Machine builders and laboratory technicians often have to join two lengths of small plastic air tube, or part them again, in cramped places and without tools. They need a straight push-to-connect tube union: push a tube into either end and it holds and seals; release it by hand and it comes out, with the other end undisturbed. Air or vacuum must pass freely both ways. No shut-off is wanted.

The union either hangs in its tubes or is fixed to a panel with one M3 screw, square to the tubes. Several may sit side by side. It is a cheap article, replaced when worn or soiled, so cost matters greatly. We expect to sell 500,000 a year.

The maker is an ordinary pneumatic-fittings firm. It has turning, milling, plastics moulding, presswork and an assembly hall, and buys castings, forgings, rubber goods, springs, heat treatment and plating from regular suppliers.

| Need | Target or limit |
|---|---|
| Tube, both ends | 4.0 ±0.1 mm outside, 2.5 mm bore, nylon or polyurethane; socket to ISO 14743 |
| Medium | compressed air, 750 mmHg of vacuum to 10 bar |
| Overpressure | no burst or tube loss at 30 bar |
| Surroundings | 0 to 60 °C, indoors |
| Narrowest air passage | 2.5 mm or more |
| Tube retention | 20 N pull on top of the thrust at 10 bar |
| Effort to insert, and to release | 30 N at most each |
| Rough handling of the release | 100 N push, 40 N pull |
| Length | 38 mm at most |
| Width, for mounting side by side | 12 mm at most |
| Height | 15 mm at most |
| Mass | 5 g at most |

## Design

**What pulls on what**

I start with the forces, because they decide how the thing is held together. At 10 bar the air pushes a 4 mm tube out with 1 MPa × 12.6 mm² = 12.6 N. With the 20 N tug, the grip must hold 33 N. Whatever closes the socket also carries the pressure on the seal around the tube. With a 7.4 mm seal bore that adds 1 MPa × (43.0 − 12.6) mm² = 30 N, so the closure sees 63 N. I size it for three times that, 189 N.

The passage rules out the simplest union, a barbed stub inside each tube. In a 2.5 mm tube, a stub with 0.4 mm walls leaves 1.7 mm. So I grip and seal on the outside, and the body's own bore can be 2.8 mm. A compression nut would also do that, but it wants turning, usually with a spanner, and there is no room for one.

**Order of things along the tube**

Each socket needs a stop, a seal, a grip and a release. I put the seal deeper than the grip. The other way round, the release would have to reach through the seal to get at the grip. The price is that the tube's end scrapes past the grip before it reaches the seal.

For the grip I weigh a sliding plastic collet against a fixed ring of steel teeth. A collet needs steel edges set into it to bite nylon, and it slides outward before it locks. A stamped ring has its edges already and grips where it stands. The ring wins.

From the middle outward, one socket runs: tube stop at 1.5 mm, a short guide, seal gland from 3.2 to 5.5, a backing ring to 8.4, the grab ring, then a collar whose flange starts at 13.3. A release sleeve slides in the collar, and its button's face stands at 16.8 mm. Two sockets back to back make 33.6 mm.

**Teeth thin enough to bend**

The tube may be 3.9 mm, so the six tips stand on a 3.7 mm circle. To let go of a 4.1 mm tube they must open well past that. They lean inward at 47°, and the sleeve's 4.8 mm nose presses on them partway down.

The stroke is 0.8 mm, of which the first 0.25 is free. Taking a tooth as turning about its knee, the remaining 0.55 mm swings it about 10° and opens the tips to 4.4 mm. If the stroke is 0.07 mm short they still reach 4.33.

That swing sets the strip. At full stroke the nose bears about 2.1 mm from the knee. With the bend and free root the spring is about 2.55 mm long, and it is deflected 0.38 mm. As a plain leaf, 0.08 mm strip sees 3 × 190,000 × 0.08 × 0.38 / (2 × 2.55²) ≈ 1,330 MPa. Extra-hard 301 stainless yields from about 1,500. Strip of 0.15 mm at the same length would see about 2,500 and stay bent. So it is 0.08 mm, and the teeth are also the sleeve's return spring.

Geometry alone doesn't lock the teeth. On a 4 mm tube the tip lies 1.9 mm along and 1.5 mm in from the knee, so drag must exceed about 1.3 times the normal force. No smooth edge on plastic gives that. The edge has to cut, so I bend the teeth against the punching direction, which puts the keen burr edge on the tube, and forbid tumbling. In soft tube the teeth could dig too far, so the resting nose backs them up once they close to a 3.3 mm circle.

**Sealing a tube that varies**

An O-ring would seal, but it is squeezed through its whole section, and the user pays for that when pushing the tube in. A nitrile U-packing needs only its lips to bend. Free, it measures 7.9 mm outside and 3.6 inside, a lip-to-lip width of 2.15 mm. Between a 7.4 bore and a 4.0 tube it has 1.7 mm, a 21% squeeze. Over the tube tolerance this runs from about 19 to 23%. The U opens toward the middle, so pressure spreads the lips; vacuum relies on the squeeze alone.

The backing ring, in acetal, carries the seal's heel. Its single inner cone gives the teeth room to swing and also steers the tube to the seal.

**Closing the socket without straining it**

The barrel is 10.7 mm across over an 8.8 mm socket, so its wall is about 0.9 mm. A collar pressed in with only 0.1 mm of interference would stretch it by 1.1%, about 100 MPa in glass-filled PBT, permanently and at up to 60 °C. I slide the collar in loose instead, and stake the hot mouth into a neck behind its flange. The collar's shoulder overlaps the staked lip by 0.3 mm all round, 7.9 mm². At 189 N that is 24 MPa of bearing. Moulded PBT with 30% glass breaks at about 120 MPa, but a staked lip is weaker and creeps, so its hold at 60 °C is to be tested.

Staking also removes a tolerance problem. The collar is held on the grab ring with 100 N while the mouth is closed up against the flange, so the ring is clamped even if the stack comes out up to 0.15 mm short: as moulded, the mouth ends that far from the flange.

**Materials and processes at half a million a year**

Brass would make a sound body, but the body holds about 1.1 cm³, which is 9 g in brass. PBT with 30% glass makes it about 1.6 g. It is injection moulded, parted through the tube axis, with a core drawn from each end, so no parting line crosses a seal bore. The bores must only widen outward. The mouths are moulded flared, to 11.3 mm, as stock for staking.

The mounting eye is moulded under the waist. At 10.8 mm it is just wider than the barrels, so it bears on the panel and they don't. Its hole is 3.3 mm at the middle and drafts wider to both faces.

The other pieces are needed a million times a year each. The collar is zinc, die cast and nickel plated: its inner end is only about 0.6 mm thick and has to hold the grab ring's rim firmly. Turning would pay machine time on every one. The grab ring comes from a progressive die, the seal from a compression mould, and the backing ring and sleeve from acetal injection moulds. Acetal slides well on steel and nickel. There are no catalogue parts; the plated castings, the seals and the strip come from our suppliers.

**Putting it together**

The body sits in a nest. In go a lightly greased seal, lips first, then backing ring, grab ring and collar. The mouth is staked. The release sleeve snaps through the collar last, its two tongues bending inward. Then the body is turned over for the other end. Every union is leak tested.

With a tube centred inside, the tongues have at most 0.15 mm to bend into, and the catches hook 0.35 mm under the collar's shoulder, so the sleeve is safest when it matters most.

**Against the brief**

- Tube 4.0 ±0.1 mm: met on size. The guides are 4.2 mm, the free tips 3.7, the released tips 4.4. The tests of ISO 14743 are still to be run.
- Vacuum to 10 bar: to be tested, vacuum above all.
- 30 bar: to be tested. The body's mean hoop stress is only 3 × 3.7 / 1.3 ≈ 8.5 MPa at the thinnest place round the seal, but the grip on soft tube is unproven.
- 0 to 60 °C: the materials suit it, as all serve from −20 to 80 °C; grip on warm polyurethane is to be tested.
- Air passage: met, 2.8 mm against 2.5.
- Retention of 20 N plus thrust: to be tested in both tube materials.
- Effort: to be tested. I estimate 4 N to insert, before the edges scrape, and 8 N to release.
- 100 N push: the hub lands on 11 mm² of collar, 9 MPa against acetal's yield of about 60, so met for an even push; one on the button's edge is to be tested. 40 N pull: to be tested, since side play can cut one catch's hold to 0.25 mm.
- Length 33.6, width 10.8, height 12.8 mm: met, the limits being 38, 12 and 15.
- Mass: met, about 4 g of the 5 allowed.
- M3 mounting, square to the tubes: met on size, by a 3.3 mm hole across the tube axis. The eye's strength under the screw isn't shown.
- Each end releases alone: met, since each has its own sleeve, teeth and seal.
- 500,000 a year: every process suits it. Cost: not costed; piece and tool prices must be worked out before release.

Some weak spots stay open. The grip depends on a keen edge. The teeth work close to yield at full stroke, and in very soft polyurethane I expect a pull near 50 N to bend them for good. Air at 30 bar alone pushes with 38 N. If tests show the teeth bending by then, the nose must back them sooner, and the stroke shrink by as much as the nose moves in; if repeated releases leave them bent, the stroke must shrink. The nose's wall is 0.2 mm at its tip, which asks for careful moulding and a trial that it fills. The eye's end face is only about 8 mm², so its screw should be tightened lightly, to a torque still to be worked out; if that can't hold the union, the eye must grow. And a staked union can't be opened for repair; it is replaced.

design.py (build123d, millimetres) builds the pieces and their assembly, and ends with product, the parts list, where each made piece names the folder of its shop programs. Its other words: bodies: what moves as one, the first standing still; joins: how the copies of a body hold; joints: a tree, each at 0 in the pose drawn; stops: copies that meet at the end of a range; followers: pushed along until they touch; order: each copy with the way it comes from, and how far; show: about six seconds of the product at work; stands: false if it is held, hung or bolted down; mounted: what a wall, door or bench holds; set: formed after fitting; limbs: a latch, tab or flap that bends as part of its piece; yearly: how many are made in a year; spec: the ratings, loads, sizes and flows of such a product.

FILE: design.py
"""Straight push-to-connect union for 4 mm tube."""
from math import asin, cos, pi, radians, sin, tan

from build123d import *


# Sockets for tube of 4 +-0.1 outside, ISO 14743
TUBE_D = 4
GUIDE_D = TUBE_D + 0.2
INSERTION = 15.3  # from the button's face to the tube stop
FLOW_D = 2.8
DRAFT, LEAD_IN, CORNER_R = 0.6, 0.15, 0.2

# Body; lengths along the tube are from its middle
WAIST_D, WAIST_END = 8.3, 2.3
SHOULDER_D, SHOULDER = 10.5, 3.5
BARREL_D, BARREL_END = 10.7, 11.6
MOUTH_D, MOUTH = 10.3, 13.3
BLEND = 0.4
EYE_D, EYE_DROP, EYE_DRAFT, EYE_EDGE = 5.4, 4.7, 1, 0.25
EYE_W = BARREL_D + 0.1  # the eye, not the barrels, bears on a panel
EYE_HOLE_D = 3.3  # clearance for M3
GATE_D, GATE_STUB = 1.2, 0.1  # what is left of the gate, on top of the waist
SEAM_W, SEAM_H = 0.15, 0.04  # the mould's parting line
SEAL_BORE_D, SEAL_SEAT, GLAND_L = 7.4, 3.2, 2.3
FUNNEL_D, FUNNEL_ANGLE = 8.2, 20  # wider than the seal's free lip; beyond it the backing ring's seat rises at 45 degrees
SOCKET_D, GUIDE_LEAD = 8.8, 0.3
STAKE_D, STAKE_L = 8.1, 0.9  # the mouth is closed hot into the collar's neck and up against its flange
STOCK_D, STOCK_GAP = 11.3, 0.15  # as moulded the mouth is flared, and short of the flange by the stack's tolerance

# Seal, a U-packing: the heel clears bore and tube, and only the lips press. Drawn at its free size
SEAL_H, U_FLOOR_W = 2, 0.3
HEEL_H, HEEL_D, HEEL_BORE_D = 1, SEAL_BORE_D - 0.05, TUBE_D + 0.2
LIP_OUT_D, LIP_IN_D, LIP_LAND, LIP_RISE, LIP_BAND = SEAL_BORE_D + 0.5, TUBE_D - 0.4, 0.55, 0.3, 0.25

# Backing ring
RING_D, RING_BORE_D, RING_H, RING_LAND, SPIGOT_PLAY = SOCKET_D - 0.2, GUIDE_D + 0.1, 2.9, 0.2, 0.1
RELIEF_D = 8  # clears the corners of the teeth's bends

# Grab ring, of extra-hard strip thin enough to stay elastic; the tips are arcs that lie on the tube with their keen burr side
STRIP, RIM_D, RIM_IN_D, ROOT_FILLET = 0.08, SOCKET_D - 0.1, 8.1, 0.04
TEETH, TOOTH_ANGLE, TOOTH_SWING, GRIP_D = 6, 47, 10.2, TUBE_D - 0.3
ROOT_R, ROOT_W, TIP_GAP, BEND_R = 3.8, 2.4, 0.2, 4 * STRIP

# Collar; it slides in without straining the barrel, and is held down on the grab ring's rim while the mouth is staked
FLANGE_D, FLANGE_H, FLANGE_EDGE = 9.9, 0.7, 0.2
SHANK_D, SHANK_END_D = SOCKET_D - 0.1, SOCKET_D - 0.2
COLLAR_BORE_D, RECESS_D, CORE_DRAFT = 6.3, 7.2, 2
CATCH_AT = 10.5  # the shoulder that keeps the sleeve in

# Release sleeve
BUTTON_D, BUTTON_H, BUTTON_EDGE, BUTTON_GAP = 9.9, 1.7, 0.3, 1.1
ENTRY_D, ENTRY_H, STEM_D = 5, 0.7, 6.2
DIMPLE_D, DIMPLE_H, DIMPLE_R, DIMPLE_ANGLE = 1.9, 0.15, 3.6, -45
HUB_D, STROKE = 7.8, 0.8  # the button's back rises to a hub, which lands on the collar
NECK_D, NOSE_D, NOSE_ANGLE = COLLAR_BORE_D - 0.2, 4.8, 26
NOSE_BORE_D = GUIDE_D + 0.2  # wider than the guide, so that a tube's end meets no edge behind the tongues
CATCH_D, CATCH_W, CATCH_LAND, CATCH_RAMP = COLLAR_BORE_D + 0.7, 2.8, 0.15, 0.65
WINDOW_ANGLE, SLOT_W = 110, 0.6
# The teeth close this far as they bite and then lie on the nose, at a circle of 3.3; the rest of the stroke opens them to 4.4.
FREE_TRAVEL = 0.25

# Worked out
AXIS_Z = EYE_DROP + EYE_D / 2
HUB_H = BUTTON_GAP - STROKE
BUTTON_AT = MOUTH + FLANGE_H + BUTTON_GAP
FACE = BUTTON_AT + BUTTON_H
TUBE_STOP = FACE - INSERTION
RING_AT = SEAL_SEAT + GLAND_L
FUNNEL_L = (FUNNEL_D - SEAL_BORE_D) / 2 / tan(radians(FUNNEL_ANGLE))
RING_SHOULDER = FUNNEL_L + (RING_D - FUNNEL_D) / 2
GRAB_AT = RING_AT + RING_H
SHANK_L = MOUTH - (GRAB_AT + STRIP)
LEAN = radians(TOOTH_ANGLE)
KNEE_R, KNEE_Z = ROOT_R - (BEND_R + STRIP) * sin(LEAN), (BEND_R + STRIP) * cos(LEAN) - BEND_R
BLADE_L = (KNEE_R - GRIP_D / 2) / cos(LEAN)
BEND_L = LEAN * (BEND_R + STRIP / 2)
TIP_R = ROOT_R - BEND_L - BLADE_L  # the hole in the middle of the flat blank, whose arcs are the tips
TIP_HALF = pi / TEETH - asin(TIP_GAP / 2 / TIP_R)
TIP_W, FLANK_L = 2 * TIP_R * sin(TIP_HALF), BLADE_L + TIP_R * (1 - cos(TIP_HALF))
NOSE_Z = GRAB_AT + KNEE_Z - (KNEE_R - NOSE_D / 2) * tan(LEAN) + FREE_TRAVEL - BUTTON_AT
CATCH_Z = CATCH_AT - BUTTON_AT
TONGUE_Z = CATCH_Z - CATCH_LAND - CATCH_RAMP


def taper(length, angle=DRAFT):
    """What a radius gains over this length."""
    return length * tan(radians(angle))


def socket_section(staked=True):
    """Half the section of one socket, along X from the body's middle to its mouth. No flat ledge lies in the seal's way in."""
    def wall(x):
        return x, SOCKET_D / 2 + taper(x - GRAB_AT)

    end, neck, funnel = MOUTH - STOCK_GAP, MOUTH - STAKE_L, RING_AT + FUNNEL_L
    if staked:
        mouth = [(MOUTH, 0), (MOUTH, STAKE_D / 2), (neck, STAKE_D / 2), wall(neck)]
    else:
        mouth = [(end, 0), (end, wall(end)[1] + LEAD_IN), wall(end - 2 * LEAD_IN)]
    seat = wall(funnel)[1] - FUNNEL_D / 2
    with BuildSketch() as socket:
        Polygon((0, 0), *mouth, (funnel + seat, FUNNEL_D / 2 + seat), (funnel, FUNNEL_D / 2),
                (RING_AT, SEAL_BORE_D / 2), (SEAL_SEAT, SEAL_BORE_D / 2 - taper(GLAND_L)),
                (SEAL_SEAT, GUIDE_D / 2 + GUIDE_LEAD), (SEAL_SEAT - 2 * GUIDE_LEAD, GUIDE_D / 2 + taper(SEAL_SEAT - TUBE_STOP)),
                (TUBE_STOP, GUIDE_D / 2), (TUBE_STOP, FLOW_D / 2 + taper(TUBE_STOP)), (0, FLOW_D / 2), align=None)
        fillet(socket.vertices().sort_by_distance((SEAL_SEAT, SEAL_BORE_D / 2, 0))[0], CORNER_R)
    return socket.sketch


def make_body(staked=True):
    """Along X, with the eye underneath. As moulded, before it is staked, its mouths are flared."""
    end, mouth_d = (MOUTH, MOUTH_D) if staked else (MOUTH - STOCK_GAP, STOCK_D)
    eye_plane = Plane.XZ.shift_origin((0, 0, -EYE_DROP))
    with BuildPart() as body:
        with BuildSketch() as outside:
            half = [(end, 0), (end, mouth_d / 2), (BARREL_END, BARREL_D / 2), (SHOULDER, SHOULDER_D / 2), (WAIST_END, WAIST_D / 2)]
            Polygon(*half, *[(-x, r) for x, r in reversed(half)], align=None)
            fillet(outside.vertices().filter_by_position(Axis.X, -SHOULDER, SHOULDER), BLEND)
        revolve(axis=Axis.X)
        with BuildSketch(eye_plane):
            Circle(EYE_D / 2)
        extrude(amount=EYE_W / 2, both=True, taper=EYE_DRAFT)
        fillet(body.edges(Select.NEW).filter_by(GeomType.BSPLINE), EYE_EDGE)
        fillet(body.faces().filter_by(Plane.XZ).edges(), EYE_EDGE)
        with BuildSketch(eye_plane):
            Circle(EYE_HOLE_D / 2)
        extrude(amount=EYE_W / 2, both=True, taper=-DRAFT, mode=Mode.SUBTRACT)
        with BuildSketch(Plane.XZ.shift_origin((0, 0, SEAM_H))):
            add(outside.sketch)
        extrude(amount=SEAM_W / 2, both=True)
        with BuildSketch(Plane.XY.offset(WAIST_D / 2 + GATE_STUB)):
            Circle(GATE_D / 2)
        extrude(amount=-2 * GATE_STUB)
        with BuildSketch():
            add(socket_section(staked))
            mirror(about=Plane.YZ)
        revolve(axis=Axis.X, mode=Mode.SUBTRACT)
    return body.part


def seal_groove():
    """The U between the lips as (radius, z); pressure enters it and spreads them."""
    middle = (HEEL_D + HEEL_BORE_D) / 4
    return [(LIP_IN_D / 2 + LEAD_IN + LIP_LAND, 0), (LIP_OUT_D / 2 - LEAD_IN - LIP_LAND, 0),
            (middle + U_FLOOR_W / 2, SEAL_H - HEEL_H), (middle - U_FLOOR_W / 2, SEAL_H - HEEL_H)]


def make_seal():
    """Lips at z = 0, heel on top."""
    with BuildPart() as seal:
        with BuildSketch(Plane.XZ):
            Polygon((LIP_IN_D / 2 + LEAD_IN, 0), (LIP_OUT_D / 2 - LEAD_IN, 0), (LIP_OUT_D / 2, LIP_RISE),
                    (LIP_OUT_D / 2, LIP_RISE + LIP_BAND), (HEEL_D / 2, SEAL_H - HEEL_H), (HEEL_D / 2, SEAL_H),
                    (HEEL_BORE_D / 2 + 2 * LEAD_IN, SEAL_H), (HEEL_BORE_D / 2, SEAL_H - HEEL_H), (LIP_IN_D / 2, LIP_RISE), align=None)
            Polygon(*seal_groove(), align=None, mode=Mode.SUBTRACT)
        revolve(axis=Axis.Z)
    return seal.part


def backing_bore():
    """The backing ring's inside as (radius, z), from its flat up: one cone leads the tube to the seal."""
    return [(RING_BORE_D / 2, 0), (RING_BORE_D / 2, RING_LAND), (RELIEF_D / 2, RING_H)]


def make_backing_ring():
    """The flat at z = 0 backs the seal, the shoulder centres in the body's seat, and the teeth swing into the cone."""
    with BuildPart() as ring:
        with BuildSketch(Plane.XZ):
            Polygon(*backing_bore(), (RING_D / 2 - taper(RING_H - RING_SHOULDER), RING_H), (RING_D / 2, RING_SHOULDER),
                    (FUNNEL_D / 2 - SPIGOT_PLAY, FUNNEL_L - SPIGOT_PLAY), ((SEAL_BORE_D - SPIGOT_PLAY) / 2, 0), align=None)
        revolve(axis=Axis.Z)
    return ring.part


def make_grab_ring():
    """Rim on z = 0, teeth leaning down. They open the way that they were bent, so the forming stress works against a set."""
    blade = Plane((KNEE_R, 0, KNEE_Z), x_dir=(-cos(LEAN), 0, -sin(LEAN)), z_dir=(-sin(LEAN), 0, cos(LEAN)))
    with BuildPart() as tooth:
        with BuildSketch(Plane.XZ):
            with BuildLine():
                CenterArc((ROOT_R, -BEND_R), BEND_R + STRIP / 2, 90, TOOTH_ANGLE)
            trace(line_width=STRIP)
        extrude(amount=ROOT_W / 2, both=True)
        with BuildSketch(blade):
            Polygon((0, -ROOT_W / 2), (FLANK_L, -TIP_W / 2), (FLANK_L, TIP_W / 2), (0, ROOT_W / 2), align=None)
            with Locations((BLADE_L + TIP_R, 0)):
                Circle(TIP_R, mode=Mode.SUBTRACT)
        extrude(amount=-STRIP)
    with BuildPart() as ring:
        with BuildSketch() as rim:
            Circle(RIM_D / 2)
            Circle(RIM_IN_D / 2, mode=Mode.SUBTRACT)
            with PolarLocations(ROOT_R, TEETH):
                Rectangle(RIM_IN_D / 2 - ROOT_R + STRIP / 2, ROOT_W, align=(Align.MIN, Align.CENTER))
            fillet(rim.vertices().group_by(Vertex(0, 0, 0).distance_to)[1], ROOT_FILLET)
        extrude(amount=STRIP)
        with PolarLocations(0, TEETH):
            add(tooth.part)
    return ring.part


def collar_bore():
    """The collar's inside as (radius, z), from its face down."""
    catch = CATCH_AT - MOUTH
    mouth = COLLAR_BORE_D / 2 + taper(FLANGE_H - LEAD_IN - catch, CORE_DRAFT)
    return [(mouth + LEAD_IN, FLANGE_H), (mouth, FLANGE_H - LEAD_IN), (COLLAR_BORE_D / 2, catch),
            (RECESS_D / 2, catch), (RECESS_D / 2 + taper(SHANK_L + catch, CORE_DRAFT), -SHANK_L)]


def make_collar():
    """The flange's back is z = 0; the body's mouth is staked into the neck under it."""
    with BuildPart() as collar:
        with BuildSketch(Plane.XZ) as section:
            Polygon(*collar_bore(), (SHANK_END_D / 2, -SHANK_L), (SHANK_D / 2, -STAKE_L), (STAKE_D / 2, -STAKE_L), (STAKE_D / 2, 0),
                    (FLANGE_D / 2, 0), (FLANGE_D / 2 - taper(FLANGE_H, CORE_DRAFT), FLANGE_H), align=None)
            fillet(section.vertices().group_by(Axis.Y)[-1].sort_by(Axis.X)[-1], FLANGE_EDGE)
        revolve(axis=Axis.Z)
    return collar.part


def sleeve_bore():
    """The sleeve's inside as (radius, z), from its face down: the guide to the tongues' tips, then the nose."""
    return [(ENTRY_D / 2, BUTTON_H), (GUIDE_D / 2 + taper(BUTTON_H - ENTRY_H - TONGUE_Z), BUTTON_H - ENTRY_H), (GUIDE_D / 2, TONGUE_Z),
            (NOSE_BORE_D / 2, TONGUE_Z), (NOSE_BORE_D / 2, NOSE_Z)]


def make_release_sleeve():
    """The back of the button's rim is z = 0. Two broad tongues carry the catches, so the nose is an unbroken ring."""
    cone = NOSE_Z + (NECK_D - NOSE_D) / 2 / tan(radians(NOSE_ANGLE))
    window = [(0, 0), *[(CATCH_D / 2, side * taper(CATCH_D / 2, WINDOW_ANGLE / 2)) for side in (-1, 1)]]
    with BuildPart() as catches:
        with BuildSketch(Plane.XZ):
            Polygon((NECK_D / 2, TONGUE_Z), (CATCH_D / 2, CATCH_Z - CATCH_LAND), (CATCH_D / 2, CATCH_Z), (NECK_D / 2, CATCH_Z), align=None)
        revolve(axis=Axis.Z)
        Box(BUTTON_D, CATCH_W, -2 * NOSE_Z, mode=Mode.INTERSECT)
    with BuildPart() as sleeve:
        with BuildSketch(Plane.XZ) as section:
            Polygon(*sleeve_bore(), (NOSE_D / 2, NOSE_Z), (NECK_D / 2, cone), (NECK_D / 2, CATCH_Z), (STEM_D / 2, -HUB_H), (HUB_D / 2, -HUB_H),
                    (BUTTON_D / 2, 0), (BUTTON_D / 2 - taper(BUTTON_H), BUTTON_H), align=None)
            fillet(section.vertices().group_by(Axis.Y)[-1].sort_by(Axis.X)[-1], BUTTON_EDGE)
            fillet(section.vertices().sort_by_distance((STEM_D / 2, -HUB_H, 0))[0], CORNER_R)
        revolve(axis=Axis.Z)
        add(catches.part)
        # A slot across each tongue's tip and one along each side free it to bend inward
        with BuildSketch(Plane.XY.offset(TONGUE_Z)):
            with PolarLocations(0, 2):
                Polygon(*window, align=None)
        extrude(amount=-SLOT_W, mode=Mode.SUBTRACT)
        with BuildSketch(Plane.XY.offset(TONGUE_Z)):
            with PolarLocations(0, 2):
                Polygon(*window, align=None)
            Rectangle(BUTTON_D, CATCH_W, mode=Mode.SUBTRACT)
        extrude(amount=-BUTTON_GAP - TONGUE_Z, mode=Mode.SUBTRACT)
        with BuildSketch(Plane.XY.offset(BUTTON_H)):
            with PolarLocations(DIMPLE_R, 1, DIMPLE_ANGLE):
                Circle(DIMPLE_D / 2)
        extrude(amount=-DIMPLE_H, mode=Mode.SUBTRACT)
    return sleeve.part


MIDDLE = Pos(0, 0, AXIS_Z)
SOCKETS = [(1, "right", 1), (2, "left", -1)]
ENDS = [MIDDLE * Rot(0, 90 * way, 0) for *_, way in SOCKETS]

if __name__ == "__main__":
    seal, backing_ring, grab_ring = make_seal(), make_backing_ring(), make_grab_ring()
    collar, release_sleeve = make_collar(), make_release_sleeve()
    assembly = Compound(children=[
        MIDDLE * make_body(),  # Body-1
        *[end * Pos(0, 0, RING_AT - SEAL_H) * seal for end in ENDS],  # Seal
        *[end * Pos(0, 0, RING_AT) * backing_ring for end in ENDS],  # Backing ring
        *[end * Pos(0, 0, GRAB_AT) * grab_ring for end in ENDS],  # Grab ring
        *[end * Pos(0, 0, MOUTH) * collar for end in ENDS],  # Collar
        *[end * Pos(0, 0, BUTTON_AT) * release_sleeve for end in ENDS],  # Release sleeve
    ])


def teeth(n):
    return [f"tooth {n}.{k + 1}" for k in range(TEETH)]


def tooth_limb(n, k):
    """Tooth k of grab ring n, a leaf spring from its knee down."""
    turn, margin = Rot(0, 0, 360 * k / TEETH), STRIP / 3
    corners = [(turn * Pos(r, side * w / 2)).position for r, w in ((KNEE_R + STRIP, ROOT_W), (KNEE_R - FLANK_L * cos(LEAN), TIP_W)) for side in (1, -1)]
    xs, ys = [p.X for p in corners], [p.Y for p in corners]
    knee = ENDS[n - 1] * turn * Pos(KNEE_R + STRIP / 2, 0, GRAB_AT + KNEE_Z)
    return {"name": teeth(n)[k], "of": f"Grab ring-{n}", "at": knee.position, "axis": -knee.y_axis.direction, "range": [0, TOOTH_SWING],
            "box": [[min(xs) - margin, min(ys) - margin, -RING_H], [max(xs) + margin, max(ys) + margin, KNEE_Z - STRIP]]}


TUBE = "4 mm pneumatic tube"
STACK = ["Seal", "Backing ring", "Grab ring", "Collar", "Release sleeve"]

product = {
    "name": "Push-to-connect straight union, 4 mm tube",
    "yearly": 500000,
    "pieces": {
        "Body": {"folder": "body", "material": "PBT-GF30", "finish": "#2b2b2d plastic", "set": True},
        "Seal": {"folder": "seal", "material": "rubber NBR", "finish": "black rubber"},
        "Backing ring": {"folder": "backing_ring", "material": "acetal (POM)", "finish": "white plastic"},
        "Grab ring": {"folder": "grab_ring", "material": "stainless spring steel 301", "finish": "stainless steel"},  # extra hard, EN 10151 +C1700
        "Collar": {"folder": "collar", "material": "zinc", "finish": "nickel"},
        "Release sleeve": {"folder": "release_sleeve", "material": "acetal (POM)", "finish": "#e8403a plastic"},
    },
    "bodies": {"frame": ["Body-1"], **{f"{side} sleeve": [f"Release sleeve-{n}"] for n, side, _ in SOCKETS}},
    "joins": [join for n, *_ in SOCKETS for join in (["Body-1", f"Collar-{n}", "stake"], [f"Release sleeve-{n}", f"Collar-{n}", "snap"])],
    "joints": [{"name": f"{side} button", "type": "slide", "on": "frame", "moves": f"{side} sleeve",
                "at": [way * MOUTH, 0, AXIS_Z], "axis": [-way, 0, 0], "range": [0, STROKE]} for _, side, way in SOCKETS],
    "stops": [{"joint": f"{side} button", "at": at, "between": [f"Release sleeve-{n}", f"Collar-{n}"]} for n, side, _ in SOCKETS for at in (0, STROKE)],
    "limbs": [tooth_limb(n, k) for n, *_ in SOCKETS for k in range(TEETH)],
    "followers": [{"joint": tooth, "between": [tooth, f"Release sleeve-{n}"], "toward": -1} for n, *_ in SOCKETS for tooth in teeth(n)],
    "order": [{"put": ["Body-1"]}] + [{"put": [f"{piece}-{n}"], "from": [way, 0, 0], "travel": 15} for n, _, way in SOCKETS for piece in STACK],
    "show": [{"move": {f"{side} button": to}, "seconds": 1.5} for _, side, _ in SOCKETS for to in (STROKE, 0)],
    "stands": False,
    "mounted": ["Body-1"],  # screwed to a panel through its eye, or as often just hanging in its tubes
    "spec": {
        "size": [2 * FACE, EYE_W, AXIS_Z + BARREL_D / 2], "grams": 4, "bar": 10, "range_c": [0, 60],
        "wetted": ["Body-1", "Seal-1", "Seal-2"], "meets": ["air"], "mates": [["Release sleeve-1", "push-in socket 4 mm, ISO 14743"]],
        # Air runs both ways, from one tube's end to the other's; an empty socket vents
        "flows": [{"of": "air", "bar": 10, "in": [-TUBE_STOP - 1, 0, AXIS_Z], "out": [TUBE_STOP + 1, 0, AXIS_Z], "bore": FLOW_D}],
        # The teeth take 10 bar on the tube and a 20 N tug, and the collar also 10 bar on the seal;
        # the button takes a thumb's push, or a fingertip's pull on its rim.
        "loads": [{"in": "Body-1", "bar": 10}, {"on": "Grab ring-1", "newtons": 33, "way": [1, 0, 0]}, {"on": "Collar-1", "newtons": 63, "way": [1, 0, 0]},
                  {"on": "Release sleeve-1", "newtons": 100, "way": [-1, 0, 0]}, {"joint": "right button", "newtons": 40}],
        "acts": [
            {"act": "push tube in", "mate": TUBE, "hold": "Body-1", "by": ["Grab ring-1", "Seal-1"], "source": "worked, with friction 0.4",
             "curve": [[0, 0], [10.1, 0], [10.3, 4], [10.6, 1.5], [12.2, 1.5], [12.9, 4], [13.3, 2.5], [INSERTION - 0.1, 2.5], [INSERTION, 20]]},
            {"act": "tug tube to check the grip", "mate": TUBE, "hold": "Body-1", "by": ["Grab ring-1", "Seal-1"],
             "curve": [[0, 0], [0.1, 6], [0.2, 20]], "source": "usual check pull of 20 N; the travel is estimated"},
            {"act": "press release button", "joint": "right button", "from": 0, "to": STROKE, "grip": "Release sleeve-1", "hold": "Body-1",
             "at": [FACE, 0, AXIS_Z + DIMPLE_R], "by": teeth(1), "curve": [[0, 0], [0.45, 0], [0.5, 3], [STROKE, 8]],
             "source": "worked, with a 4 mm tube holding the teeth apart"},
            {"act": "pull tube out, button held", "mate": TUBE, "hold": "Release sleeve-1", "by": ["Seal-1"],
             "curve": [[0, 0], [0.2, 2], [0.5, 1], [2.3, 1], [2.8, 0], [INSERTION, 0]], "source": "worked, with friction 0.4"},
        ],
    },
}
